Hand-over after the visit to a group of rehabilitation hospitals.

They treat people after stroke or spinal injury and want to start exercise while the patient still cannot stand. They need a powered tilt table with driven leg and arm training, used lying, inclined or standing. We expect 120 machines a year.

**Patients:** up to 135 kg, 1.5 to 1.9 m tall. Any angle from flat to fully upright.

**Transfer:** lying surface at 680 mm or lower, with at least 170 mm of height adjustment.

**Training:** legs alone, arms alone or all four limbs, at up to 50 cycles a minute. Each foot moves through at least 130 mm and each hand through 180 mm. The machine helps or resists with 600 N at a foot and 100 N at a hand. Therapists bring their own 38 mm foot and calf straps.

**Room:** a bay 2.9 by 1.5 m under a 2.7 m ceiling, measured through the whole tilt. Two staff roll the machine between bays, so at most 330 kg. Supply is 230 V, 630 W.

**Safety:** IEC 60601-1. Someone at the table and someone at the controls must each be able to stop all powered motion, even if the controller has failed. In a power cut the patient must be flat and back at transfer height within two minutes.

**Upkeep:** the hospitals run the machines themselves and pay for repairs. Their own technicians want to change motors, bearings and electronics on site with hand tools. Surfaces are wiped with disinfectant after every patient.

**Price:** they compare us with machines at about €38,000, so it should cost us no more than €15,000 to make.

Processes and suppliers are open.

---

## What a 135 kg patient does to the machine
I take 1,350 N in three places: lying on the pad, standing on one foot support, and hanging in the harness. Lying flat loads the tilt drive most. Standing on one foot loads the leg drive most, and hanging loads the head end.

## Where the table hinges
A hinge at mid-length would balance the table, but half of a 1,640 mm table is 820 mm. A lying surface at 680 mm puts the hinge below about 460 mm, so the foot end would hit the floor. I put the hinge 135 mm from the foot end, and the tilt drive must then lift nearly everything.

Flat, the patient gives 135 × 9.81 × 0.8 m = 1,060 N m. With the table, both slides at the head end, I estimate 1,910 N m. Two gas traction springs add 2 × 2,300 N × 0.060 m = 280, and friction about 50. The actuator's lever is 220 mm, so it needs 2,240 / 0.22 = 10.2 kN of its rated 12 kN.

The springs are there for the power cut. Upright, the weight lies on the foot side of the hinge and will not fall back to flat. There the springs pull with 2 × 2,900 N × 0.168 m = 970 N m against an estimated 730. A knob on the table's side releases the actuator, and its centrifugal brake limits the speed.

## A lift that stays stiff when the load moves
One telescopic column is simple. But the lifted load, about 350 kg, lies some 430 mm off the middle of the base when the table is upright. That is 1.5 kN m on a guide overlap of perhaps 170 mm, or 9 kN on its pads. Two columns need two synchronised drives. A single scissor stage spreads the same moment over pivots and rollers about 1 m apart and needs one actuator.

The arms are 1,084 mm between pivots and swing from 12.3 to 23.5 degrees, a rise of 201 mm. At the bottom the platform rises about 2.5 times as fast as the rod extends, so the rod carries 350 × 9.81 × 2.5 = 8.6 kN of 12 kN. Pivots are 20 mm axles in flanged bronze bushes. Shims take up the scatter of the welded widths.

## One crank for two legs
Two powered foot slides would allow any stride. At 130 mm and 50 cycles a minute each peaks at 0.34 m/s, reverses 100 times a minute and needs its own servo. The price aim rules that out. One crankshaft with pedals half a turn apart needs one 400 W motor and keeps the feet in step mechanically.

The throw is 76 mm. Motor and 50:1 reducer give 1.27 × 50 × 0.9 = 57 N m, or 750 N at the pedal. A patient on one pedal gives 1,350 × 0.076 = 103 N m, and the motor's brake holds 2.5 × 50 = 125.

The 20 mm shaft is 42CrMo4. Body weight at mid-foot bends it by about 132 N m where the crank's key seat reaches full width. With the 103 N m of torque that is some 240 MPa against a yield of 750. This covers standing still; fatigue at the key seat, as the weight changes feet at every turn, is still to be calculated. The pedals run on tapered roller bearings.

The pedestal slides 250 mm on two profile rails. With the hip near 760 mm from the hinge and 100 mm above the pad, the sole goes at most about 970 mm from it at the longest setting and 730 mm at the shortest. Legs at 53% of height are 1,007 and 795 mm, so the knee stays bent if the pedestal is set to the leg. Set too long, it would lock a short leg; the controller needs a length limit for each patient, which isn't shown yet.

## Arms that work without the legs
Levers linked to the leg crank would save motors, but then the arms could not train alone. Each side gets a post with a 102 mm crank and a 100 W motor: 0.32 × 50 × 0.75 = 12 N m, or 118 N at the grip. There is no brake, so the patient can drive the crank. The posts slide 302 mm by hand and clamp with a star knob.

## Steel, few moulds, and like halves
Aluminium frames would be lighter, but welded steel tube should stay inside 330 kg and costs less. Frames are sawn tube and laser-cut plate, with bearing seats reamed after welding. Castings would need patterns for 120 sets a year.

Injection moulds are kept for the ABS covers and foot shells. Both halves of the pedestal cover come from one mould, as do both halves of the slot housing and both post covers, so each mould makes 240 a year. The two foot shells are handed and need a mould each. Calf cradles and the console box are sintered nylon, without tooling.

Pads are self-skinned foam, which wipes clean. Foot shells and cradles have open slots for the therapist's straps.

## Gaps that close on fingers
A closing gap must stay over 25 mm or be under 8 throughout. The table's tilt beam stops 26 mm above the platform, and the hinge ears pass its sides at 6 mm. A hand or arm needs more, so a pressure strip runs under the table along both sides and across the platform's head end. It is 16 mm high and leaves 42.5 − 16 = 26.5 mm over the platform, with the rubber buffers unloaded. At the strip's head end 1 mm of squash in them costs 1,208 / 830 = 1.5 mm, the whole margin. Their squash under a patient let down by the knob has to be worked out, and stiffer buffers chosen if the gap falls below 25 mm. Squeezed, the strip stops the tilt drive and raises the table by 5 degrees, because the release knob would only let it sink. The strip cannot stop a table that sinks by the knob, so whoever pulls the knob must watch the edges. That hazard stays open: the release must be shown to lock when the knob is let go, or the edges need a guard.

## Power, stops and cables
An isolating transformer feeds a 48 V supply for the cranks and a 24 V supply for the actuators. To stay within 630 W, the three crank drives share 450 W, and the actuators run one at a time with the cranks at rest. A battery lowers the lift in a power cut.

Buttons on both sides of the table and on the console, and a stop on the handset, sit in two hard-wired channels. Each channel holds one contactor, and either contactor cuts every drive.

The table loom passes round the hinge axis, so tilting does not stretch it. The leg motor's lead rolls in a loop beside its carriage. Arm leads run inside the side tubes.

## Assembly and service
Base, inner and outer scissor frames and platform go together from the floor up. The table is built on a bench, hoisted on and pinned; console and harness follow. Each crank motor has a plug, and the actuators' cables plug in at the electronics. Once the cranks are pulled and four screws are out, the pedestal's cover halves tip out over the slot housing's rim. The drives come down with the belly sheet, and the electronics tray with its screws. Actuators hang on 12 mm pins with clips.

## Check against the brief
- **135 kg:** drives and head tube met by calculation, except for fatigue of the leg shaft, which is still to be calculated. The wall of the table's head tube is the weak spot with the patient hanging: 4 mm of S235 would see an estimated 203 MPa. IEC 60601-1 asks for 2.5 against tensile strength, or 360 / 2.5 = 144 MPa. The tube is therefore S355 with a 5 mm wall, which sees at most 203 × 4 / 5 = 162 MPa against 470 / 2.5 = 188. Proof load to be tested.
- **1.5 to 1.9 m:** met on paper with the pedestal set to each leg; to be tested with people.
- **Flat to upright:** met, 0 to 90 degrees.
- **Transfer height:** met. The highest pads come down to 609 mm and rise 201 mm. The arm posts stay on the table and hinder a sideways transfer beside the chest. We must ask the hospitals whether they can work round them; if not, the posts must be made to swing away.
- **Limb modes:** met, with separate arm and leg drives.
- **Paths:** met, 152 mm at the foot and 204 mm at the hand.
- **Forces and 50 cycles a minute:** met for legs or arms alone, with 750 N, 118 N and 60 rpm. All limbs at the brief's full forces take about 346 W at the cranks and 408 W before the reducers. That leaves 42 W of the shared 450 for losses in motors and drives, which is probably too little; to be tested. If these are 80% efficient, full force holds to 50 × 0.8 × 450 / 408 = 44 cycles a minute; would that do for the hospitals? All drives cannot give full rating together.
- **Straps:** met; the strap slots are 44 mm long in the foot shells and 40 mm in the cradles.
- **Bay and ceiling:** met, 2.56 by 1.24 m with the screen and casters swivelled out, and 2.40 m high at the top of the swing.
- **330 kg:** to be weighed; the estimate of 280 kg is taken from a similar table.
- **230 V, 630 W:** to be tested. The cranks' 450 W and about 50 W for screen and controls leave 130 W for losses in the supplies and the transformer.
- **Power cut:** to be tested. The springs' margin upright is only 240 N m before friction.
- **Stops:** met by the circuit. The table has a button on each side, because a single one would be out of reach from the other side.
- **IEC 60601-1:** missed at the open sides of the scissor. Bellows must close these; their folded height under the lowered platform has to be worked out. The rest is to be tested, including the release knob's locking and the force on an arm under the pressure strip.
- **Repairs on site:** met for motors, drives and actuators. Bushes and the crank and pedal bearings are pressed into their seats and would need a press tool. Spare hubs therefore come with bearings fitted and are screwed on, and spare bushes come with a hand-turned draw screw. Changing a bush with this is to be tested.
- **Disinfectant:** to be tested on foam, paint and the harness's seams. The harness is made of coated fabric and webbing, because plain fabric would have to be washed after every patient. The buckles' grip on the coating has to be tested.
- **€15,000:** not costed. The single leg drive, steel frames and shared moulds serve it.

Torque is read from motor current, because a lead to a turning pedal would wind up. That is less exact than a sensor under the foot.

The model below still lacks the bellows, and it cannot be released without them.

design.py (build123d, millimetres) builds the pieces and their assembly, and ends with product, the parts list, where each made piece names the folder of its shop programs. Its other words: bodies: what moves as one, the first standing still; joins: how the copies of a body hold; joints: a tree, each at 0 in the pose drawn; stops: copies that meet at the end of a range; loops: pins that close a linkage; couples: gears, screws, belts and cables; springs: their two ends; cables: drawn only; order: each copy with the way it comes from, and how far; show: about six seconds of the product at work; carries: the load of its use; yearly: how many are made in a year; spec: the ratings, loads, sizes and flows of such a product; drives: what moves each axis; tools: tool points with their payload. Part 1 of 6:

FILE: design.py
"""Four-limb rehabilitation bed: scissor lift, tilt table, sliding leg cycle and two arm cranks."""

import math
from functools import cache

from build123d import *


# ---------------------------------------------------------------- sizes
PLAY = 0.5  # end play between welded frames
SHIM = (20, 28, 2)  # DIN 988 pack, picked from 0 to 4 mm to suit the welded widths
SHIM_T = SHIM[2]
RUN = 0.05  # running clearance, off the shaft
SLIP = 0.1  # slip fit of a spigot that is welded or screwed home
TIGHT = 0.02  # interference of a bearing in an aluminium hub, N7
EDGE = 0.5  # lead-in chamfer
BREAK, OPENING = 0.3, 300  # chamfer on sheets too large for the tumbler: on the outline, and on openings that are so far round
VENT = 7  # vent of a closed tube
WALL, DRAFT = 3, 1  # of the plastic covers
LEAN = math.tan(math.radians(DRAFT))
INSIDE_R, OUTSIDE_R = WALL / 2, 1.5 * WALL  # where two of their walls meet
SHUT_OFF = 3  # draft of the edges where cavity and core shut on each other
SHUT_LEAN = math.tan(math.radians(SHUT_OFF))
CLEAR = {3: 3.4, 4: 4.5, 5: 5.5, 6: 6.6, 8: 9, 10: 11}  # clearance holes for screws
SUNK = {4: 8.96, 5: 11.2, 6: 13.44}  # heads of ISO 10642

# Tubes: wide, high, wall
RAIL = (30, 80, 3)
SCISSOR_TUBE = (30, 60, 3)
LUG_TUBE = (50, 50, 4)
THRUST_TUBE = (60, 80, 4)
BUFFER_TUBE = (40, 30, 4)
SIDE_TUBE = (40, 80, 4)
TAPPED_TUBE = (30, 80, 4)  # its wall takes an M4 thread
TILT_BEAM = (80, 40, 4)
BEARER = (30, 30, 3)
RAIL_BAR, SHOULDER = (25, 32), 2  # solid bar under each profile rail, and the edge that its milled seat leaves
HEAD_TUBE = (30, 80, 5)  # its wall carries the head beams
HEAD_BEAM = (30, 40, 4)
CRUSH_D = 15  # sleeves that keep a tube from being crushed by its screws

# Base
BASE_L, BASE_W = 1700, 700  # between the caster posts
RAIL_Z, FOOT_CROSS_X = 166, 486
STEP, STEP_X, STEP_R, STEP_ANGLE = 65, 680, 250, 20  # the rails step in toward the head
POST_D, POST_H, POST_Z, POST_FLAT = 60, 90, 120, 26
POST_BORE, POST_BORE_H, STEM = 44, 60, 16
WHEEL_D, WHEEL_W, TRAIL = 76, 30, 54
WIDE_IN = BASE_W / 2 - RAIL[0] / 2
NARROW_IN = WIDE_IN - STEP
RAIL_L = BASE_L - POST_FLAT - RAIL[0] / 2
TRACK, TRACK_L, TRACK_X = (51, 24, 4), 115, 1507  # channel for the rollers

# Scissor lift
ARM_L, ARM_END, ARM_ANGLE = 1084, 30, 22.8
ARM_LOW, ARM_HIGH = 12.3, 23.5  # arm angles at the ends of the lift
PIVOT_X, LOW_Z = 551, 151
TOP_Z = LOW_Z + ARM_L * math.sin(math.radians(ARM_ANGLE))
ROLLER_X = PIVOT_X + ARM_L * math.cos(math.radians(ARM_ANGLE))
AXLE_D, CAP_D, CAP_T, CAP_SCREW = 20, 30, 5, 6
BUSH_D, BUSH_L, BUSH_FLANGE, BUSH_T = 24, 14, 30, 2  # flanged bronze bush
SPACER_D, TAP_DEPTH = 26, 16
BOSS_D, BOSS_L, COLLAR_T = 40, 30, 4
PIVOT_TUBE_D, PIVOT_TUBE_WALL = 48, 4
INNER_Y = 135
INNER_FACE = INNER_Y + SCISSOR_TUBE[0] / 2
OUTER_Y = INNER_FACE + 2 * COLLAR_T + BUSH_T + SHIM_T + PLAY + SCISSOR_TUBE[0] / 2
OUTER_FACE = OUTER_Y + SCISSOR_TUBE[0] / 2
LIFT_Y, LIFT_TOP, LIFT_FOOT = -60, (105, 8), (315, -48)  # actuator eyes: along and across the outer and the inner arm
LUG_TUBE_AT, GUSSET_T = (385, -62), 6
LUG_T, LUG_R, EYE_W, PIN_D = 8, 18, 26, 12  # clevises of the three actuators
LUG_Y = EYE_W / 2 + PLAY + LUG_T / 2
LUG_HOLE = PIN_D + 0.2  # of lugs that no drill reaches in their frame: reamed loose, and welded in pairs on a jig pin
BEARINGS = {"6004": (20, 42, 12, 27), "6902": (15, 28, 7, 19.2), "32004": (20, 42, 15, 29)}  # bore, outside, width, inner ring
ROLLER_W, ROLLER_IN = BEARINGS["6004"][2], 23  # ROLLER_IN: from the track's back to the roller's inner face

# Platform; heights from the upper pivots
PLATFORM_X, PLATFORM_L, PLATFORM_W, PLATFORM_Z, TOP_T = 460, 1257, 548, 3, 3
PLATFORM_IN = PLATFORM_W / 2 - RAIL[0]
PLATFORM_UNDER = PLATFORM_Z - RAIL[1] / 2
PLATFORM_OVER = PLATFORM_Z + RAIL[1] / 2
FINGER_GAP = 26  # IEC 60601-1 table 20: a gap that closes stays over 25, or is under 8 throughout
TILT_WAY = (400, 90)  # opening in the top for the tilt actuator: length, half width
CORNER_PAD, CORNER_PAD_X = (50, 18, 8), 32  # under the head end of each side tube
THRUST_X, TILT_FOOT = 1125, (1105, -240)
GAS_Y, GAS_FOOT, GAS_EYE_W, GAS_EYE_D, GAS_NECK = 222, (THRUST_X, -111), 14, 22, 42
GAS_LUG_Y, GAS_SLOT = GAS_EYE_W / 2 + PLAY + LUG_T / 2, (280, 46)
BASE_TUBE_L = 2 * (WIDE_IN - SHIM_T - PLAY - BUSH_T - COLLAR_T)
OUTER_TUBE_L = 2 * (PLATFORM_IN - SHIM_T - PLAY - BUSH_T - COLLAR_T)
INNER_TUBE_L = 2 * (INNER_FACE + 2)
LOW_SPACER_L = NARROW_IN - ROLLER_IN - OUTER_TUBE_L / 2 - COLLAR_T
TOP_SPACER_L = PLATFORM_IN - ROLLER_IN - INNER_TUBE_L / 2 - COLLAR_T
BASE_AXLE_L, TOP_AXLE_L = BASE_W + RAIL[0], PLATFORM_W
LOW_AXLE_L, UPPER_AXLE_L = 2 * (NARROW_IN - ROLLER_IN + ROLLER_W), 2 * (PLATFORM_IN - ROLLER_IN + ROLLER_W)
CENTRE_HEAD_Y = OUTER_FACE + BUSH_T + PLAY + SHIM_T
CENTRE_PIN_L = CENTRE_HEAD_Y - (INNER_Y - SCISSOR_TUBE[0] / 2)

# Electrics box; places from the middle of its floor
BOX_X, BOX_L, BOX_W, BOX_H, BOX_T = 1365, 400, 220, 168, 2
BOX_HANGERS, BOX_HANGER_Y = (-160, 55), 80
BOX_SCREWS, BOX_SCREW_Z = (-170, -60, 60, 175), 14
TRAY_LIP, VENTS, VENT_PITCH, VENTS_AT = 24, (15, 6), 18, (25, 103)
WALL_FLANGE, FLANGE_SCREW, HOOD_LIP = (20, 8, 158), (187.5, 148), (140, 14)  # each end wall is screwed to the hood by two flanges, and leans on a lip
LOCK_WASHER, HOOD_EARTH_AT = (5.3, 10, 0.6), (130, 30)
CLINCH = {3: (4.2, 6.3, 1.5), 4: (5.4, 7.9, 2)}  # self-clinching nuts: hole, body, height
BOARD_PLUGS = {"supply": (77, 43), "supply signal": (77, 29), "motor loop": (26, 44), "contactor A": (72, 6), "contactor B": (63, 6), "stop": (70, -12),
    "console stop": (60.5, -15), "table bus": (77, -36), "console bus": (63, -36), "lift": (-77, -36), "tilt": (-77, 0), "length": (-77, 36)}
BOARD, BOARD_AT, BOARD_INSET, BOARD_MID, STANDOFF_H = (170, 120, 1.6), (-108, -36), 5, 18, 8
TRANSFORMER, TRANSFORMER_AT = (140, 75), (122, -32)
BOX_UNITS = {"Drive supply": ((232, 31, 81), [(-72, 86)]), "Actuator supply": ((220, 31, 62), [(-78, 50)]), "Battery": ((52, 100, 95), [(17, -46)]),
    "Contactor": ((58, 45, 60), [(140, 75), (78, 75)])}  # size and places
GLANDS, GLAND_Z, INLET, INLET_Z, EARTH_AT = (-80, -48, 48, 80), 125, (48, 28), 125, (184, 75)
CLIP_HOLE_Z, LOOM_Y, LOOM_CLIPS, ARM_CLIPS = 13, 55, (865, 965), (285, 485)  # cable clips under the platform and on a scissor arm

# Table; x runs along it from the hinge, z square to it
HINGE_X, TILT, TILT_MAX = 495, 35.5, 90
FOOT_END, HEAD_END, TABLE_HALF, SKIN_T = -135, 1505, 300, 1.5
FOOT_R, HEAD_R = 78, 25
FRAME_Z0, FRAME_Z1, SKIRT_Z0 = 90, 170, 80
FRAME_Z, DECK_Z = (FRAME_Z0 + FRAME_Z1) / 2, FRAME_Z1 + SKIN_T
SIDE_Y, SIDE_IN = TABLE_HALF - SIDE_TUBE[0] / 2, TABLE_HALF - SIDE_TUBE[0]
SIDE_X0, SIDE_X1, FOOT_TUBE_L = -55, 1260, 430
BEARER_Y, BEARER_X0, BEARER_X1 = 95, FOOT_END + SKIN_T + RAIL[0], 470
DECK_BEARER_X, DECK_BEARER_Y = (462, 625), 85  # stubs from the side tubes that carry the deck
MID_CROSS_X, BEAM_X, TILT_TOP, GAS_TOP = 830, 103, (220, 100), (190, 10)
BEAM_Z0, BEAM_FACE = PLATFORM_OVER + TOP_T + FINGER_GAP, BEAM_X + TILT_BEAM[0] / 2
BEAM_Z1, LUG_LAP = BEAM_Z0 + TILT_BEAM[1], (65, 10)  # the lugs lap over the beam's top: length, height
HEAD_BEAM_Y, HEAD_BEAM_X, HEAD_BEAM_L = (108, 285), SIDE_X1 + HEAD_TUBE[0], 186
HEAD_GUSSET_L, HEAD_GUSSET_TOE = 80, 8  # one under each head beam
EAR_T, EAR_R, EAR_BLEND, HINGE_COLLAR_T = 10, 28, 12, 1.5  # the ear passes the platform's side at 6
EAR_Y, HINGE_HEAD_Y = PLATFORM_W / 2 + HINGE_COLLAR_T + BUSH_T + PLAY + SHIM_T, PLATFORM_IN - BUSH_T - PLAY - SHIM_T
HINGE_PIN_L, HINGE_CAP_D, HINGE_CAP_T = EAR_Y + EAR_T - HINGE_HEAD_Y, 42, 13.5
SKIRT_EAR = [(-100, SKIRT_Z0, 60), (-34, 62, 20), (-34, -32, 33), (222, -28, 15), (290, 52, 110), (390, SKIRT_Z0, 150)]
TAPER_X, TAPER_Z = 1245, 118  # the skirt's lower edge rises toward the head
SLOT_X0, SLOT_X1, SLOT_W, SLOT_Z = 848, 1222, 20, 126
SLOT_LAND, VEE = 1, 30  # behind this land the side tube's slot is bevelled to a vee, for the nut plate's ridge
HATCH, HATCH_X, HATCH_COVER, HATCH_SCREW_X = (140, 58), 725, (168, 64, 2), 78  # in the side tube's inner wall: the nut plate and the arm lead go in here
STOP_AT, STOP_HOLE, RELEASE_AT, RELEASE_HOLE = (442, 115), 22.3, (254, 115), 16.2  # IEC 60947-5-1 22 mm hole
STOP_WAYS, SOCKET_WAY = (33, 25), 34  # in the side tube: for the stop button's nut and body, and for the release nut's socket
TUBE_LEAD, DRIVER_HOLE, HEAD_ROOM = 22, 15, 10
SKIRT_SCREWS, SKIRT_FOOT_SCREW = [(60, 102), (357, 102), (652, 102), (717, 102), (1372, 144)], (120, 102)
DECK_SCREWS = [(-20, 272), (655, 272), (1200, 272)]
DECK_WAY, DECK_WAY_X = (480, 112), 145  # opening for the pedestal and its lead
BELLY_X0, BELLY_SCREWS, FOOT_BELLY_SCREWS = 238, (270, 760, 1240), [(BEARER_X0 - RAIL[0] / 2, 170), (15, BEARER_Y)]
BELLY_NOTCH = (56, 92)  # round the tilt actuator's nose: deep, wide
BUFFER_D, BUFFER_AT = 40, (MID_CROSS_X, 110)
BUFFER_H = FRAME_Z0 - SKIN_T - PLATFORM_OVER - TOP_T
PRESSURE_STRIP, PRESSURE_STRIP_R = (16, 16), 25  # under the belly: wide, high; it leaves more than the finger gap over the platform
PRESSURE_STRIP_X, PRESSURE_STRIP_Y = (245, 1208), 265
SERVO_DRIVE, SERVO_DRIVES = (110, 70, 32), [(580, -190), (580, -90), (580, 190)]
TILT_SENSOR, TILT_SENSOR_AT, GROMMET_AT = (50, 36, 20), (580, 115), (700, FRAME_Z)
SHUNT_AT = (745, -115)
TERMINALS, TERMINALS_AT = (100, 30, 26), (580, 45)
HINGE_LOOM_Y, BOWDEN_Y, HINGE_LOOP = 45, -24, 37  # under the tilt beam, and so far under the hinge's axis
LEAD_LOOP, LEAD_FIX_X = 68, 200  # the leg lead's rolling loop turns here, and is tied to the near side tube here

# Pads and slot housing
BOARD_T, BOARD_MARGIN, INSERT = 12, 6, (5, 8, 10)  # plywood, and its inserts: thread, outside, length
BODY_PAD = [(640, 258, 150), (850, 302, 500), (1430, 302, 700), (1700, 215, 90)]  # half outline: x, y, radius
BODY_PAD_H, BODY_PAD_R, SLIT_W, SLIT_DEPTH = 46, 14, 8, 14
SIDE_SLIT, HIP_SLIT, PILLOW_SLIT = (950, 1200, 262), (742, 150), (1115, 1540, 112)
BODY_PAD_SCREWS = [(900, 200), (1400, 200)]
LEG_PAD_X1, LEG_PAD_Y0, LEG_PAD_H, LEG_PAD_R, TROUGH = 445, 112, 56, 14, (200, 105, 20)  # TROUGH: y, radius, depth
LEG_PAD_SCREWS = [(-75, 160), (350, 160), (350, 235)]
PILLOW_X, PILLOW, PILLOW_R, PILLOW_DIP = 1430, (185, 330, 58), 22, 14
HOUSING_X, HOUSING_L, HOUSING_W, HOUSING_H = 157, 580, 222, 41
WELL_L, WELL_W, WELL_FLOOR, STRIP_W, STRIP_T = 546, 112, 16, 64, 3
STRIP_L, STRIP_SEAT_W, STRIP_REST_T, STRIP_REST_Y = WELL_L - 4, 40, 6, 30
HOUSING_SCREWS, HOUSING_SCREW_Y, STRIP_SCREW = (7, 230), 68, 262

# Leg unit; x from the crank axis
LEG_X, LEG_TRAVEL, CRANK_Z, THROW = 13, (-45, 205), 530, 76
GUIDE_X0, GUIDE_L, GUIDE, GUIDE_PITCH = -92, 450, (20, 17.5), 60  # size 20 profile rail
BLOCK, BLOCK_HOLES, BLOCK_X = (77, 44, 30), (36, 32), (-14, 84)
GUIDE_Z, SEAT_R = FRAME_Z0 + RAIL_BAR[1] - SHOULDER, 6
CARRIAGE_Z, CARRIAGE_T, CARRIAGE_X0, CARRIAGE_X1, CARRIAGE_W = GUIDE_Z + BLOCK[2], 12, -58, 122, 240
BLOCK_SEAT, BLOCK_SEAT_Y = 1, 72  # the runner blocks' seats are milled so deep, out from here
CARRIAGE_UNDER, LEAD_EAR = CARRIAGE_Z - BLOCK_SEAT, (36, 40)  # the ear carries the motor's lead
CARRIAGE_FIXING = (-30, 15, 60)  # holes that hold it on the mill's fixture
LEG_EYE, LEG_ANCHOR = (146, 140), 786
END_STOP_D = 16
COLUMN, COLUMN_Z0, COLUMN_R = (112, 94), 207, 6
CHEEK_W, CHEEK_T, CHEEK_Y, WEB_Z0, CHEEK_WAY = 102, 6, 36, 194, (234, 48)
TAIL_CORES = (3, 3, 4.5, 3.5, 3, 3)  # the motor's tail, side by side: four single cores, the encoder's cable and the brake's pair
LEAD_GUIDE, LEAD_GUIDE_WAY, LEAD_GUIDE_FOOT, TAIL_SLOT = (40, 8, 35), (26, 5), (17, 4), (36, 14)
TAIL_Y, LEAD_GUIDE_SCREWS = LEAD_GUIDE[1] / 2 - CHEEK_Y - CHEEK_T, [(-14, -12.5), (14, -12.5)]
JUNCTION, JUNCTION_Y = (84, 36, 24), -50  # under the carriage
GEAR_SHIM = 1  # between each cheek and the reducer, picked from 0.5 to 1.5 mm to suit the welded gap
COLUMN_SCREWS = [(-22, 445), (22, 445)]
LEG_HUB = dict(d=66, length=14, spigot=46, spigot_l=9, bore=36, pcd=55, screw=5, bearing="6004")
LEG_GEAR = dict(size=70, width=2 * (CHEEK_Y - GEAR_SHIM), shaft=20, key=6, pcd=55, screw=5, stage=75, motor=60, stator=95, brake=35, encoder=25,
    socket=17, plug=22, socket_at=(0, -8), socket_lean=19)
LEG_CRANK = dict(throw=THROW, t=16, wide=40, tail=27, slit=2, pinch=8, pinch_at=17)  # split behind the shaft and pinched by a screw
LEG_CRANK_Y = 60
PEDAL_PRESS = 0.04  # interference of the pedal's axle in its crank
KEY_DEPTH = {5: (3, 2.3), 6: (3.5, 2.8)}  # DIN 6885: in the shaft, in the hub

# Pedal; from its axle, y outward
SOLE_X, TOE_Z, HEEL_Z, SHELL_Y0, SHELL_Y1, SHELL_WALL_X = -90, 82, -152, 86, 230, -48
HEEL_R = (SHELL_Y1 - SHELL_Y0) / 2 - 2
STIRRUP_T, STIRRUP_R, STIRRUP_Y, STIRRUP_Z = 8, 15, 90, (-90, 26)
STRAP_SLOT, STRAP_SLOT_X, STRAP_SLOTS = (6, 44), -72, (48, -40)  # for the therapist's toe and instep straps
PEDAL_HUB_D, PEDAL_HUB_L, PEDAL_FLANGE, PEDAL_PCD, PEDAL_Y = 50, 34, 70, 60, 78
END_CAP_D, ANKLE_PAD_T, CALF_PIN_D = 28, 6, 8
PEDAL_SPACER_L = PEDAL_Y - LEG_CRANK_Y - LEG_CRANK["t"]
CALF_AT, CALF_HUB_D, CALF_HUB_T = (10, -62), 54, 16
CALF_RANGE = [-45, 20]  # the ankle's plantar flexion and dorsiflexion
CALF_ROD, CALF_TUBE, CALF_COLLAR, CALF_COLLAR_L = 14, (18, 18, 1.8), (22, 22, 1.8), 24  # square, so the cradle cannot roll
CALF_HUB_Y = STIRRUP_Y + STIRRUP_T
CALF_Y = CALF_HUB_Y + CALF_HUB_T - CALF_ROD / 2
CALF_ROD_X, CALF_ROD_L, CALF_TUBE_X, CALF_TUBE_L = 13, 170, 105, 130  # from the calf pivot
CALF_TRAVEL, CALF_KNOB_X, CALF_GROOVE = (-50, 45), 12, (4.2, 2)  # the knob's tip runs in a groove of the rod
STOP_PIN, STOP_PIN_R = (10, 16), 18  # in the stirrup; it runs in an arc slot of the calf hub
STOP_PIN_AT = Pos(CALF_AT[0], 0, CALF_AT[1]) * Rot(0, -sum(CALF_RANGE) / 2, 0) * Pos(-STOP_PIN_R, 0, 0)
CRADLE_X, CRADLE_W, CRADLE_T, CRADLE_DROP, CRADLE_TOP, LINER_T = 212, 60, 6, 86, 14, 4
CRADLE_SOCKET = CALF_TUBE[0] + 0.5  # the tube goes in to the floor, and epoxy fills the play
CRADLE_RIB, CRADLE_RIB_ROOT = (9, 14), 3  # behind the inner wall, on each side of its strap slot: wide, deep; and their radius at the socket
CRADLE_FLOOR, CRADLE_BENDS, CRADLE_FLARE, CRADLE_WING, CRADLE_CORNER = 120, (52, 70), 25, 62, 12  # inside the liner: it takes a calf 146 across
CALF_SLOT, CALF_SLOT_Z, WING_SLOT, WING_SLITS = (40, 5), -19, 9, (22, 11, 28)  # for the therapist's calf strap; WING_SLITS: length, from the middle, below the rim

# Leg guide: bent tube with two cord reels
SOCKET, SOCKET_Z, SOCKET_SCREWS, STUB = (37, 44, 56), 500, (30, 42), 25  # the stub is square, so the guide cannot turn
GUIDE_BLOCK, GUIDE_TUBE_X, GUIDE_TUBE_D, GUIDE_TUBE_WALL, GUIDE_BEND = 44, -141, 28, 3, 60
REEL_AT, BARREL_D, BARREL_L, BARREL_FLAT = (141, 740), 44, 120, 16
BARREL_FLAT_L, CORD_D = GUIDE_TUBE_D + 8, 6
REEL_D, REEL_W, REEL_HUB_L, REEL_PLAY = 48, 31, 19, 0.2
BARREL_LOCK, REEL_LOCK = 50, 98  # the knobs, from the middle
INDEX_HOLES, INDEX_D, INDEX_DEPTH = 5, 5.5, 4.2  # round the spindle, under each knob

# Arm post; y outward, x from its middle
ARM_POST_X, ARM_Z, ARM_THROW = 1033, 550, 102
SPINE_W, SPINE_T, SPINE_Z0, SPINE_KNEE, SPINE_KINK, SPINE_R, SPINE_Y, POST_TOP = 72, 8, 94, 175, 330, 20, 347, 582
RIB_T, RIB_X, RIB_FOOT, RIB_KNEE, RIB_TOP, RIB_RELIEF = 4, 28, (341, 98), 312, 575, 12  # two ribs make the spine a channel
BRIDGE_T, BRIDGE_H = 8, 20  # across the ribs, for the cover's knob
SHOE_T, SHOE_H, LEAD_X, LEAD_HOLE = 5, 60, 16, 16  # the lead's 15 mm plug passes this hole, and a split bush then fills it
DOWEL, DOWEL_X, DOWEL_PLAY = (6, 28), 30, 0.03  # two dowels take the crank's moment from the post into the nut plate
DOWEL_HOLE = DOWEL[0] - 0.02  # in spine and shoe: an undersize dowel reamer gives the press fit
DOWEL_SEAT, DOWEL_SLOT = DOWEL[0] + DOWEL_PLAY, 7  # in the nut plate one has a reamed hole, and the other a slot that points at it
SHOE_SCREW = (6, 16, 5, 9.5)  # a shoulder screw holds the post to its nut plate with 1 of play when the knob is loose
SHOE_Y = TABLE_HALF + SKIN_T
SPINE_FOOT_Y = SHOE_Y + SHOE_T
POST_W, POST_OUT, POST_FOOT_OUT, POST_R = 80, 407, 346, 6
POST_SLEEVE_L, COVER_KNOB_Z = 50, 490
NUT_PLATE, NUT_PLATE_GAP, RIDGE_L, RIDGE_H = (130, 56, 10), 0.5, 120, 4  # only its ridge bears, wedged in the slot
NUT_PLATE_Y = TABLE_HALF - SIDE_TUBE[2] - NUT_PLATE_GAP
VEE_GROWTH = 2 * (TABLE_HALF - SLOT_LAND - NUT_PLATE_Y) * math.tan(math.radians(VEE))
TUBE_SLOT_X, TUBE_SLOT_L = (SLOT_X0 + SLOT_X1) / 2, SLOT_X1 - SLOT_X0 + RIDGE_L - SPINE_W
WAVE_WASHER = (15.2, 19, 0.3, 1.2)  # bore, outside, stock, fitted height
ARM_HUB = dict(d=44, length=9, spigot=25, spigot_l=2, bore=21, pcd=36, screw=4, bearing="6902")
ARM_GEAR = dict(size=42, width=40, shaft=15, key=5, pcd=36, screw=4, stage=58, motor=39, stator=95, brake=0, encoder=22,
    socket=12, plug=15, socket_at=(0, 0), socket_lean=0)
SOCKET_L, PLUG_L = 14, 40  # of the motors' connectors
ARM_CRANK = dict(throw=ARM_THROW, t=10, hub=32, tip=26, flats=12, tap=10)
ARM_GEAR_Y = SPINE_Y + SPINE_T + ARM_GEAR["width"] / 2
ARM_CRANK_Y = SPINE_Y - ARM_HUB["length"] - 3  # the crank's face toward the post
SMALL_CAP_D, SMALL_CAP_T = 19, 4
GRIP_D, GRIP_L, GUARD_D, GUARD_T, GRIP_AXLE = 26, 116, 68, 5, (12, 100)

# Head bar and harness
BAR_X, BAR_D, BAR_WALL, BAR_Z, BAR_R, BAR_STRAIGHT = 1740, 25, 2.5, 200, 60, 192
STRUT_T, STRUT_H, STRUT_X0, STRUT_BOLTS = 10, 36, 1380, (1400, 1458)
STRAP_Y, CLAMP_D, CLAMP_L, CLAMP_TAB, CLAMP_TAB_T = 151, 44, 80, 46, 14
CLAMP_H, CLAMP_FLANGES, CLAMP_SCREW_AT, CLAMP_SLOT = 56, (14, 10), (56, 47), (10, 50)
STRAP_X, STRAP_SPLAY = BAR_X - 31, 5  # each line of webbing runs from its clamp toward the groin at this angle
PAD_TOP = DECK_Z + BODY_PAD_H
WEBBING, WEBBING_T, STITCHED, LAP = 38, 3, 57, 0.2  # polyester coated with polyurethane, 15 kN; an eye's end is box-stitched down over this length
VEST_X, VEST_W, VEST_HALF, VEST_TOP, VEST_R, VEST_GAP, PADDING = 1050, 200, 195, 520, 100, 140, 4
VEST_Z0, VEST_BELTS = PAD_TOP + WEBBING_T, (975, 1125)
CUFF_X, CUFF_W, CUFF_R, CUFF_RISE, CUFF_END = 760, 88, 135, 40, 30  # CUFF_RISE: the angle at which it leaves the bend
BUCKLE, BUCKLE_BAR, BUCKLE_BAR_X = (60, 48, 17), 7, 12
GROIN_X, CHEST_X, SHOULDER_X, CHEST_PAD = 911, 1110, 1285, (132, 76)  # the buckles along a line of webbing
SIDE_LOOP_AT, SIDE_BUCKLE = (1091, 330), 88  # the side buckle lies so far down from where its loop leaves the vest
BELT_BAR, BELT_SLOT_L, BELT_SLOT_W = (245, 112), 60, 14  # the side belts' anchor pins in the frame, and their ways through the foam
BELT_LUG_X, HAND_HOLE, HAND_HOLE_Y = WEBBING / 2 + 1 + LUG_T / 2, 100, 200  # each pin is reached through a plugged hole in the belly
BELT_GUIDE, BELT_GUIDE_Y, BELT_GUIDE_LIP, BELT_THROAT, BELT_THROAT_R = (74, 34), 257, 3, (50, 10), 6
SLIDE, SLIDE_BAR, SLIDE_AT = (30, 46), 4, 60  # three-bar slide that shuts a shoulder strap round the head bar, so far from it

# Console
POLE_AT, POLE_D, POLE_WALL, POLE_BEND, POLE_TOP, POLE_KNOB_Z = (133, 505), 40, 4, 75, 1210, 1158
POLE_PLATE, POLE_BOLTS, POLE_LEAD, CONSOLE_LEAD = (110, 76, 10), (78, 50), TUBE_LEAD, 15
MAST_D, MAST_WALL, MAST_Z0, MAST_L = 31.75, 2, 1060, 250
SWIVEL_AT, SCREEN_AT, SCREEN, VESA = (140, 590), (153, 670, 1334), (345, 22, 268), 75
POLE_BOX, POLE_BOX_AT, LID_H, LID_R = (210, 120, 62), (95, 888), 17, 14
COLLAR_D, COLLAR_H, COLLAR_FLAT, COLLAR_Z = 58, 40, 26, 924
HANGER_D, HANGER_W, HANGER_H, HANGER_X, PENDANT_X = 6, 145, 52, -18, 36
HANGER_SEAT, HANGER_SLOT, HANGER_DEPTH = HANGER_D + 0.3, 9, 13  # the legs are set in epoxy: one in a round seat, one in a slot that takes up the bent width


# ---------------------------------------------------------------- helpers
SIDES = (-1, 1)  # near, far
STAND = (Align.CENTER, Align.CENTER, Align.MIN)
HANG = (Align.CENTER, Align.CENTER, Align.MAX)
UP, DOWN, HEAD, FOOT, FAR, NEAR = (0, 0, 1), (0, 0, -1), (1, 0, 0), (-1, 0, 0), (0, 1, 0), (0, -1, 0)


def on(x, y, z, way=UP, across=None):
    """A place whose own z points along way; a screw placed there points the other way."""
    return Plane((x, y, z), x_dir=across or (FAR if abs(way[0]) > 0.9 else HEAD), z_dir=way).location


def out(side):
    return (0, side, 0)


def ring(pcd, z=0):
    """Four places on a bolt circle."""
    return [Rot(0, 0, 45 + 90 * k) * Pos(pcd / 2, 0, z) for k in range(4)]


def grid(dx, dy, z=0):
    return [Pos(i * dx / 2, j * dy / 2, z) for i in SIDES for j in SIDES]


def holes(d, depth, places):
    with Locations(*places):
        Cylinder(d / 2, depth, align=HANG, mode=Mode.SUBTRACT)


def rounds(d, height, places, mode=Mode.ADD):
    with Locations(*places):
        Cylinder(d / 2, height, align=STAND, mode=mode)


def pegs(d, height, places, mode=Mode.ADD):
    """Moulded bosses or their cores: d at the tip, which lies at the place, and wider with the draft toward +z."""
    with Locations(*places):
        Cone(d / 2, d / 2 + height * LEAN, height, align=STAND, mode=mode)


def block(x0, x1, y0, y1, z0, z1, mode=Mode.ADD):
    with Locations(((x0 + x1) / 2, (y0 + y1) / 2, (z0 + z1) / 2)):
        Box(abs(x1 - x0), abs(y1 - y0), abs(z1 - z0), mode=mode)


def outline(corners, plane=Plane.XY):
    """A sketch through corners (u, v), or (u, v, radius) where one is rounded."""
    with BuildSketch(plane) as sketch:
        Polygon(*[c[:2] for c in corners], align=None)
        for c in corners:
            if len(c) > 2 and c[2]:
                fillet(sketch.vertices().sort_by_distance((c[0], c[1], 0))[0], c[2])
    return sketch.sketch


def half_section(*corners):
    """(radius, z) corners of a turned piece."""
    return outline(corners, Plane.XZ)


def oblong(w, h, r, plane=Plane.XY, at=(0, 0)):
    with BuildSketch(plane) as sketch:
        with Locations(at):
            SlotOverall(w, h) if 2 * r == h else RectangleRounded(w, h, r)
    return sketch.sketch


def tube_section(size, plane):
    wide, high, wall = size
    with BuildSketch(plane) as sketch:
        RectangleRounded(wide, high, 2 * wall)
        RectangleRounded(wide - 2 * wall, high - 2 * wall, wall, mode=Mode.SUBTRACT)
    return sketch.sketch


def pipe_section(d, wall, plane=Plane.XY):
    with BuildSketch(plane) as sketch:
        Circle(d / 2)
        Circle(d / 2 - wall, mode=Mode.SUBTRACT)
    return sketch.sketch


def bent_section(line, t, plane):
    """The section of a bent sheet or strap: line is its middle, with the inside radius at each bend."""
    points = [Vector(p[0], p[1]) for p in line]
    ways = [(b - a).normalized() for a, b in zip(points, points[1:])]
    flanks = {1: [], -1: []}
    for k, point in enumerate(points):
        before, after = ways[max(k - 1, 0)], ways[min(k, len(ways) - 1)]
        mitre = Vector(-before.Y - after.Y, before.X + after.X) / (1 + before.dot(after))
        for side, flank in flanks.items():
            corner = point + mitre * (side * t / 2)
            inside = side * before.cross(after).Z > 0
            flank.append((corner.X, corner.Y, line[k][2] + (0 if inside else t) if len(line[k]) > 2 else 0))
    return outline(flanks[-1] + flanks[1][::-1], plane)


def lug_outline(corners, eye, radius, plane=Plane.XZ):
    """Corners, anticlockwise, closed by two tangents to a round end about the eye."""
    touch = []
    for corner, turn in ((corners[-1], 1), (corners[0], -1)):
        dx, dy = corner[0] - eye[0], corner[1] - eye[1]
        angle = math.atan2(dy, dx) + turn * math.acos(radius / math.hypot(dx, dy))
        touch.append((eye[0] + radius * math.cos(angle), eye[1] + radius * math.sin(angle)))
    with BuildSketch(plane) as sketch:
        Polygon(*corners, touch[0], eye, touch[1], align=None)
        with Locations(eye):
            Circle(radius)
    return sketch.sketch


def sleeve_section(bore, d, length, edge=EDGE):
    return half_section((bore / 2 + edge, 0), (d / 2 - edge, 0), (d / 2, edge), (d / 2, length - edge), (d / 2 - edge, length), (bore / 2 + edge, length),
        (bore / 2, length - edge), (bore / 2, edge))


def handed(part, side):
    """The far piece as it is, the near one mirrored."""
    with BuildPart() as piece:
        add(part)
        if side < 0:
            mirror(about=Plane.XZ, mode=Mode.REPLACE)
    return piece.part


def cut_edges(sheet, way):
    """The side of a sheet that looks this way, followed round its bends: each face, with the edges of its outline and its large openings."""
    meeting = {}
    for face in sheet.faces():
        for edge in face.edges():
            meeting.setdefault(edge, []).append(face)
    skin = [max((face for face in sheet.faces() if face.normal_at().dot(Vector(way)) > 0.999), key=lambda face: face.area)]
    for face in skin:
        cut = []
        for edge in [edge for wire in [face.outer_wire(), *(w for w in face.inner_wires() if w.length > OPENING)] for edge in wire.edges()]:
            other = next(f for f in meeting[edge] if f != face)
            if face.normal_at(edge @ 0.5).dot(other.normal_at(edge @ 0.5)) < 0.999:
                cut.append(edge)
            elif other not in skin:
                skin.append(other)
        yield face, cut


def deburred(blank, *ways):
    """The blank with its cut edges broken on the sides that a hand meets."""
    with BuildPart() as sheet:
        add(blank)
        chamfer([edge for way in ways for _, edges in cut_edges(sheet.part, way) for edge in edges], BREAK)
    return sheet.part


def outward(y):
    """The plane at y with z up, that extrudes toward +y."""
    return Plane((0, y, 0), x_dir=FOOT, z_dir=FAR)


def across(y):
    """The plane at y with x to the right and z up; it extrudes toward -y."""
    return Plane.XZ.offset(-y)


# ---------------------------------------------------------------- base
def rail_line(side):
    ramp = STEP_X - POST_FLAT
    return [(0, 0), (ramp, 0), (ramp + STEP / math.tan(math.radians(STEP_ANGLE)), -side * STEP), (RAIL_L, -side * STEP)]


RAIL_LEAD = (605, 14)  # where the console cable enters the far rail


def make_rail(side):
    wide, high, wall = RAIL
    with BuildPart() as rail:
        with BuildLine() as path:
            FilletPolyline(*rail_line(side), radius=STEP_R)
        sweep(tube_section(RAIL, Plane.YZ), path.line)
        holes(AXLE_D, wide, [on(PIVOT_X - POST_FLAT, wide / 2, LOW_Z - RAIL_Z, FAR)])
        if side > 0:
            pole = on(POLE_AT[0] - POST_FLAT, wide / 2, 0, FAR)
            holes(CRUSH_D + SLIP, wide, [pole * p for p in grid(*POLE_BOLTS)])
            holes(POLE_LEAD, wall, [pole, on(RAIL_LEAD[0] - POST_FLAT, -wide / 2, RAIL_LEAD[1], NEAR)])
        else:
            holes(VENT, wall, [on(FOOT_CROSS_X, 0, -high / 2, DOWN)])
    return rail.part


def make_near_rail():
    return make_rail(-1)


def make_far_rail():
    return make_rail(1)


def make_crush_sleeve():
    with BuildPart() as sleeve:
        extrude(pipe_section(CRUSH_D, (CRUSH_D - CLEAR[8]) / 2), RAIL[0])
    return sleeve.part


def cross_tube(size, length, drilled=()):
    """A tube along y, vented from below; drilled: (diameter, depth, places)."""
    with BuildPart() as tube:
        extrude(tube_section(size, Plane.XZ), length / 2, both=True)
        holes(VENT, size[2], [on(0, length / 8, -size[1] / 2, DOWN)])
        for d, depth, places in drilled:
            holes(d, depth, places)
    return tube.part


def make_foot_cross_tube():
    return cross_tube(RAIL, 2 * WIDE_IN)


def make_head_cross_tube():
    return cross_tube(RAIL, BASE_W - 2 * POST_FLAT)


def make_caster_post():
    r, bore = POST_D / 2, POST_BORE / 2
    with BuildPart() as post:
        revolve(half_section((STEM / 2, 0), (r - EDGE, 0), (r, EDGE), (r, POST_H - EDGE), (r - EDGE, POST_H), (bore + EDGE, POST_H), (bore, POST_H - EDGE),
            (bore, POST_H - POST_BORE_H), (STEM / 2, POST_H - POST_BORE_H)))
        block(POST_FLAT, r, -r, r, 0, POST_H, Mode.SUBTRACT)  # weld face for the rail
    return post.part


def make_post_cap():
    r, plug = POST_D / 2, POST_BORE / 2 + 0.04
    with BuildPart() as cap:
        revolve(half_section((0, -8), (plug - 1, -8), (plug, -7), (plug, 0), (r, 0), (r, 2), (r - 1, 3), (0, 3)))
    return cap.part


def make_track():
    high, deep, wall = TRACK
    y, z = (high - wall) / 2, wall / 2
    with BuildPart() as track:
        extrude(bent_section([(-y, deep), (-y, z, wall), (y, z, wall), (y, deep)], wall, Plane.YZ), TRACK_L)
    return track.part


# ---------------------------------------------------------------- scissor lift
def make_scissor_arm():
    wide = SCISSOR_TUBE[0]
    with BuildPart() as arm:
        extrude(tube_section(SCISSOR_TUBE, Plane.YZ.offset(-ARM_END)), ARM_L + 2 * ARM_END)
        holes(PIVOT_TUBE_D + 2 * SLIP, wide, [on(x, wide / 2, 0, FAR) for x in (0, ARM_L)])
        holes(BOSS_D, wide, [on(ARM_L / 2, wide / 2, 0, FAR)])
    return arm.part


def pivot_tube(length):
    with BuildPart() as tube:
        extrude(pipe_section(PIVOT_TUBE_D, PIVOT_TUBE_WALL), length / 2, both=True)
    return tube.part


def make_base_pivot_tube():
    return pivot_tube(BASE_TUBE_L)


def make_outer_pivot_tube():
    return pivot_tube(OUTER_TUBE_L)


def make_inner_pivot_tube():
    return pivot_tube(INNER_TUBE_L)


def boss(bore, t=COLLAR_T):
    """A welded plug: its collar stands on z = 0."""
    r, collar = BOSS_D / 2 - SLIP / 2, PIVOT_TUBE_D / 2
    with BuildPart() as plug:
        revolve(half_section((bore / 2 + EDGE, -BOSS_L), (r - 1, -BOSS_L), (r, 1 - BOSS_L), (r, 0), (collar, 0), (collar, t - EDGE), (collar - EDGE, t),
            (bore / 2 + EDGE, t), (bore / 2, t - EDGE), (bore / 2, EDGE - BOSS_L)))
    return plug.part


def make_bush_boss():
    return boss(BUSH_D)


def make_axle_boss():
    return boss(AXLE_D)


def make_hinge_boss():
    return boss(BUSH_D, HINGE_COLLAR_T)


def make_gusset():
    x, z = LUG_TUBE_AT
    with BuildPart() as gusset:
        extrude(outline([(x - 55, 22, 5), (x - 35, z - 35, 8), (x + 35, z - 35, 8), (x + 55, 22, 5)], Plane.XZ), GUSSET_T / 2, both=True)
    return gusset.part


LUG_TUBE_L = 2 * (INNER_Y - SCISSOR_TUBE[0] / 2 - GUSSET_T)


def make_lug_tube():
    return cross_tube(LUG_TUBE, LUG_TUBE_L)


def lug(corners, eye, radius=LUG_R, pin=PIN_D, t=LUG_T):
    with BuildPart() as plate:
        extrude(lug_outline(corners, eye, radius), t / 2, both=True)
        holes(pin, t, [on(eye[0], t / 2, eye[1], FAR)])
    return plate.part


def make_lift_foot_lug():
    x, z = LUG_TUBE_AT[0] - LUG_TUBE[0] / 2, LUG_TUBE_AT[1]
    top = z + LUG_TUBE[1] / 2
    return lug([(x, z - 20), (x, top), (x + 38, top), (x + 38, top + 12)], LIFT_FOOT)


def make_lift_top_lug():
    r = PIVOT_TUBE_D / 2
    with BuildPart() as plate:
        add(lug([(0, r + 8), (0, -r - 8)], LIFT_TOP, pin=LUG_HOLE))
        holes(PIVOT_TUBE_D, LUG_T, [on(0, LUG_T / 2, 0, FAR)])
    return plate.part


def axle(length):
    """Ground bar, tapped at both ends for the caps."""
    r = (AXLE_D - RUN) / 2
    with BuildPart() as bar:
        revolve(half_section((0, -length / 2), (r - 1, -length / 2), (r, 1 - length / 2), (r, length / 2 - 1), (r - 1, length / 2), (0, length / 2)))
        holes(CAP_SCREW, TAP_DEPTH, [on(0, 0, s * length / 2, (0, 0, s)) for s in SIDES])
    return bar.part


def make_base_axle():
    return axle(BASE_AXLE_L)


def make_platform_axle():
    return axle(TOP_AXLE_L)


def make_low_roller_axle():
    return axle(LOW_AXLE_L)


def make_top_roller_axle():
    return axle(UPPER_AXLE_L)


def headed_pin(length):
    """The head stands on z = 0; the tip is tapped for a cap."""
    r, head = (AXLE_D - RUN) / 2, CAP_D / 2
    with BuildPart() as pin:
        revolve(half_section((0, -length), (r - 1, -length), (r, 1 - length), (r, 0), (head, 0), (head, 3), (head - 1, 4), (0, 4)))
        holes(CAP_SCREW, TAP_DEPTH, [on(0, 0, -length, DOWN)])
    return pin.part


def make_centre_pin():
    return headed_pin(CENTRE_PIN_L)


def make_hinge_pin():
    return headed_pin(HINGE_PIN_L)


def cap(d, t, screw):
    """An end washer for a countersunk screw."""
    bore, head = CLEAR[screw] / 2, SUNK[screw] / 2
    with BuildPart() as washer:
        revolve(half_section((bore, 0), (d / 2, 0), (d / 2, t - 1), (d / 2 - 1, t), (head, t), (bore, t - head + bore)))
    return washer.part


def make_axle_cap():
    return cap(CAP_D, CAP_T, CAP_SCREW)


def make_roller_cap():
    return cap(SPACER_D, CAP_T, CAP_SCREW)


def make_hinge_cap():
    return cap(HINGE_CAP_D, HINGE_CAP_T, CAP_SCREW)


def spacer(bore, d, length):
    with BuildPart() as sleeve:
        revolve(sleeve_section(bore, d, length, 0.3))
    return sleeve.part


def make_low_spacer():
    return spacer(AXLE_D + SLIP, SPACER_D, LOW_SPACER_L)


def make_top_spacer():
    return spacer(AXLE_D + SLIP, SPACER_D, TOP_SPACER_L)


CLEVIS_GRIP = 2 * LUG_Y + LUG_T + 0.3
GAS_GRIP = 2 * GAS_LUG_Y + LUG_T + 0.3
CLIPS = {9: (18.5, 1.1)}  # DIN 6799 by groove: outside, thickness


def clevis_pin(d, grip, groove):
    r, width = (d - RUN) / 2, CLIPS[groove][1] + 0.05
    tip = -grip - width - 3
    with BuildPart() as pin:
        revolve(half_section((0, tip), (r - 1, tip), (r, tip + 1), (r, -grip - width), (groove / 2, -grip - width), (groove / 2, -grip), (r, -grip), (r, 0),
            (d / 2 + 3, 0), (d / 2 + 3, 3 - EDGE), (d / 2 + 3 - EDGE, 3), (0, 3)))
    return pin.part


def make_clevis_pin():
    return clevis_pin(PIN_D, CLEVIS_GRIP, 9)


def make_strut_pin():
    return clevis_pin(PIN_D, GAS_GRIP, 9)


# ---------------------------------------------------------------- platform and electrics box
def make_platform_side_tube():
    wide = RAIL[0]
    with BuildPart() as tube:
        extrude(tube_section(RAIL, Plane.YZ), PLATFORM_L)
        holes(BOSS_D, wide, [on(HINGE_X - PLATFORM_X, wide / 2, -PLATFORM_Z, FAR)])
        holes(AXLE_D, wide, [on(PIVOT_X - PLATFORM_X, wide / 2, -PLATFORM_Z, FAR)])
    return tube.part


def make_platform_end_tube():
    return cross_tube(RAIL, 2 * PLATFORM_IN)


def make_thrust_tube():
    return cross_tube(THRUST_TUBE, 2 * PLATFORM_IN)


def make_buffer_tube():
    """Carries the top where the level table's buffers stand; it is shallow, so the lowered scissor arms pass under it"""
    return cross_tube(BUFFER_TUBE, 2 * PLATFORM_IN)


def make_box_hanger():
    return cross_tube(TAPPED_TUBE, BOX_W, [(4, TAPPED_TUBE[2], [on(0, s * BOX_HANGER_Y, -RAIL[1] / 2, DOWN) for s in SIDES])])


def platform_top_blank():
    half, (x, y) = PLATFORM_W / 2, TILT_WAY
    with BuildPart() as top:
        extrude(outline([(0, -half, 3), (PLATFORM_L, -half, 3), (PLATFORM_L, half, 3), (0, half, 3), (0, y, 5), (x, y, 20), (x, -y, 20), (0, -y, 5)]), TOP_T)
        for s in SIDES:
            extrude(oblong(*GAS_SLOT, 10, at=(285, s * (PLATFORM_IN - GAS_SLOT[1] / 2))), TOP_T, mode=Mode.SUBTRACT)  # gas spring slots
    return top.part


def make_platform_top():
    return deburred(platform_top_blank(), UP, DOWN)


def make_tilt_hanger():
    x0, x1 = THRUST_X - THRUST_TUBE[0] / 2, THRUST_X + THRUST_TUBE[0] / 2
    return lug([(x1 + 4, -210), (x1 + 4, PLATFORM_UNDER), (x0, PLATFORM_UNDER), (x0, 30), (x0 - 35, 30), (x0 - 35, -100), (x0 + 22, -195)], TILT_FOOT)


def make_gas_foot_lug():
    x0, x1 = THRUST_X - THRUST_TUBE[0] / 2, THRUST_X + THRUST_TUBE[0] / 2
    return lug([(x1 + 14, PLATFORM_UNDER - 8), (x1 + 14, 30), (x1, 30), (x1, PLATFORM_UNDER), (x0 + 8, PLATFORM_UNDER)], GAS_FOOT)


def box_screws(y):
    return [on(x, s * y, BOX_SCREW_Z, out(s)) for s in SIDES for x in BOX_SCREWS]


def flange_screws(y):
    return [on(e * FLANGE_SCREW[0], s * y, FLANGE_SCREW[1], out(s)) for s in SIDES for e in SIDES]


def box_hood_blank():
    x, y, z = (BOX_L - PLAY) / 2 - 1.5 * BOX_T, (BOX_W - BOX_T) / 2, BOX_H - BOX_T / 2
    low, (lip_w, lip_h), relief = 2 * BOX_T + PLAY, HOOD_LIP, 3
    with BuildPart() as hood:
        extrude(bent_section([(-y, low), (-y, z, BOX_T), (y, z, BOX_T), (y, low)], BOX_T, Plane.YZ), BOX_L / 2, both=True)
        for e in SIDES:
            block(e * (x - 2 * relief), e * BOX_L, -lip_w / 2 - relief, lip_w / 2 + relief, 0, BOX_H, Mode.SUBTRACT)
        extrude(bent_section([(-x, BOX_H - lip_h), (-x, z, BOX_T), (x, z, BOX_T), (x, BOX_H - lip_h)], BOX_T, Plane.XZ), lip_w / 2, both=True)
        holes(CLEAR[4], BOX_T, [on(hx, s * BOX_HANGER_Y, BOX_H) for hx in BOX_HANGERS for s in SIDES] + flange_screws(BOX_W / 2))
        holes(5, BOX_T, [Pos(*HOOD_EARTH_AT, BOX_H)])
        holes(CLINCH[4][0], BOX_T, box_screws(BOX_W / 2))
        holes(5, BOX_W, [on(VENTS_AT[0], BOX_W / 2, VENTS_AT[1], FAR) * p for p in GridLocations(VENT_PITCH, VENT_PITCH, *VENTS).local_locations])
    return hood.part


def make_box_hood():
    return deburred(box_hood_blank(), UP, DOWN)

def unit_screws(size, at=(0, 0), z=0):
    """Two screws from below into a bought unit's base."""
    dx, dy = (size[0] / 2 - 10, 0) if size[0] > size[1] else (0, size[1] / 2 - 10)
    return [on(at[0] + s * dx, at[1] + s * dy, z, DOWN) for s in SIDES]


BOARD_HOLES = grid(BOARD[0] - 2 * BOARD_INSET, BOARD[1] - 2 * BOARD_INSET) + grid(BOARD[0] - 2 * BOARD_INSET, 2 * BOARD_MID)
INLET_SCREWS = [on(BOX_L / 2, s * 32, INLET_Z, HEAD) for s in SIDES]


def make_box_tray():
    """Its long lips lie outside the hood, and the end walls' flanges inside."""
    x, y, z, inside = (BOX_L - BOX_T) / 2, (BOX_W + BOX_T) / 2, BOX_T / 2, BOX_W / 2 - 1.5 * BOX_T
    wall_h, (flange, z0, z1) = BOX_H - BOX_T - PLAY, WALL_FLANGE
    with BuildPart() as tray:
        extrude(bent_section([(-x, wall_h), (-x, z, BOX_T), (x, z, BOX_T), (x, wall_h)], BOX_T, Plane.XZ), inside - 1.5 * BOX_T, both=True)
        extrude(bent_section([(-y, TRAY_LIP), (-y, z, BOX_T), (y, z, BOX_T), (y, TRAY_LIP)], BOX_T, Plane.YZ), BOX_L / 2 - 7, both=True)
        for e in SIDES:
            tip = e * (BOX_L / 2 - flange)
            extrude(bent_section([(tip, -inside), (e * x, -inside, BOX_T), (e * x, inside, BOX_T), (tip, inside)], BOX_T, Plane.XY.offset(z0)), z1 - z0, dir=UP)
        holes(CLEAR[4], BOX_T, box_screws(BOX_W / 2 + BOX_T))
        holes(CLINCH[4][0], BOX_T, flange_screws(BOX_W / 2 - BOX_T))
        holes(CLEAR[4], BOX_T, [p for size, places in BOX_UNITS.values() for at in places for p in unit_screws(size, at)])
        holes(CLEAR[8], BOX_T, [on(*TRANSFORMER_AT, 0, DOWN)])
        holes(4.2, BOX_T, [Pos(*BOARD_AT, BOX_T) * p for p in BOARD_HOLES])
        holes(5, BOX_T, [Pos(*EARTH_AT, BOX_T)])
        holes(16.2, BOX_T, [on(-BOX_L / 2, gy, GLAND_Z, FOOT) for gy in GLANDS])
        holes(CLINCH[3][0], BOX_T, INLET_SCREWS)
        block(x - BOX_T, x + BOX_T, -INLET[0] / 2, INLET[0] / 2, INLET_Z - INLET[1] / 2, INLET_Z + INLET[1] / 2, Mode.SUBTRACT)  # IEC 60320 C14 inlet module
    return tray.part


def make_control_board():
    with BuildPart() as board:
        extrude(oblong(BOARD[0], BOARD[1], 3), BOARD[2])
        rounds(3.2, BOARD[2], BOARD_HOLES, Mode.SUBTRACT)
    return board.part


# ---------------------------------------------------------------- table frame
def vee_root(length, plane=Plane.XY):
    """The outline of a slot or ridge of this length at the nut plate's face, from where it narrows."""
    return oblong(length + VEE_GROWTH, SLOT_W + VEE_GROWTH, (SLOT_W + VEE_GROWTH) / 2, plane)


def make_side_tube(side):
    """Along x from the hinge, about its own middle; the arm post slides in the slot of its outer wall."""
    wide, high, wall = SIDE_TUBE
    outer, inner = side * wide / 2, -side * wide / 2
    with BuildPart() as tube:
        extrude(tube_section(SIDE_TUBE, Plane.YZ.offset(SIDE_X0)), SIDE_X1 - SIDE_X0)
        slot = Plane((TUBE_SLOT_X, side * (NUT_PLATE_Y - SIDE_Y), SLOT_Z - FRAME_Z), x_dir=HEAD, z_dir=out(side))
        extrude(oblong(TUBE_SLOT_L, SLOT_W, SLOT_W / 2, slot), 2 * wall, mode=Mode.SUBTRACT)
        extrude(vee_root(TUBE_SLOT_L, slot), RIDGE_H, taper=VEE, mode=Mode.SUBTRACT)
        extrude(oblong(*HATCH, 6, across(inner), (HATCH_X, 0)), wall, both=True, mode=Mode.SUBTRACT)
        holes(4, wall, [on(x, outer, z - FRAME_Z, out(side)) for x, z in SKIRT_SCREWS if x < SIDE_X1])
        holes(4, wall, [on(x, side * (y - SIDE_Y), high / 2) for x, y in DECK_SCREWS])
        holes(4, wall, [on(x, 0, -high / 2, DOWN) for x in BELLY_SCREWS])
        holes(4, wall, [on(HATCH_X + s * HATCH_SCREW_X, inner, 0, out(-side)) for s in SIDES])
        buttons = [(STOP_AT, *STOP_WAYS), (RELEASE_AT, RELEASE_HOLE, SOCKET_WAY)]
        for (x, z), outside, inside in buttons[: 1 if side > 0 else 2]:  # the release knob is on the near side only
            holes(outside, wall + 1, [on(x, outer, z - FRAME_Z, out(side))])
            holes(inside, wall + 1, [on(x, inner, z - FRAME_Z, out(-side))])
    return tube.part


def make_near_side_tube():
    return make_side_tube(-1)


def make_far_side_tube():
    return make_side_tube(1)


def make_hatch_cover():
    length, high, t = HATCH_COVER
    with BuildPart() as cover:
        extrude(oblong(length, high, 6), t)
        rounds(CLEAR[4], t, [(s * HATCH_SCREW_X, 0) for s in SIDES], Mode.SUBTRACT)
        rounds(TUBE_LEAD, t, [(GROMMET_AT[0] - HATCH_X, 0)], Mode.SUBTRACT)
    return cover.part


END_STOP_Y, END_STOP_Z = 60, CARRIAGE_UNDER + CARRIAGE_T / 2


def make_table_foot_tube():
    wide, high, wall = TAPPED_TUBE
    skirt = [on(-wide / 2, s * SKIRT_FOOT_SCREW[0], SKIRT_FOOT_SCREW[1] - FRAME_Z, FOOT) for s in SIDES]
    belly = [on(0, s * FOOT_BELLY_SCREWS[0][1], -high / 2, DOWN) for s in SIDES]
    return cross_tube(TAPPED_TUBE, FOOT_TUBE_L, [(4, wall, skirt + belly), (5, wall, [on(wide / 2, END_STOP_Y, END_STOP_Z - FRAME_Z, HEAD)])])


def make_table_mid_tube():
    return cross_tube(TAPPED_TUBE, 2 * SIDE_IN, [(6, TAPPED_TUBE[2], [on(0, s * BUFFER_AT[1], -RAIL[1] / 2, DOWN) for s in SIDES])])


def make_table_head_tube():
    return cross_tube(HEAD_TUBE, 2 * TABLE_HALF)


def make_tilt_beam():
    """Let into the bearers, and coped at each end to pass under the side tube; a rail screw's tap runs out into it."""
    wide, high, wall = TILT_BEAM
    with BuildPart() as beam:
        add(cross_tube(TILT_BEAM, 2 * EAR_Y, [(CLEAR[5], wall, [on(0, s * BEARER_Y, high / 2) for s in SIDES])]))
        for s in SIDES:
            block(-wide, wide, s * SIDE_IN, s * TABLE_HALF, FRAME_Z0 - BEAM_Z0 - high / 2, high, Mode.SUBTRACT)
    return beam.part


def make_bearer_tie():
    return cross_tube(BEARER, 2 * SIDE_IN)


GUIDE_SCREWS = [GUIDE_X0 + 15 + GUIDE_PITCH * k for k in range(8)]
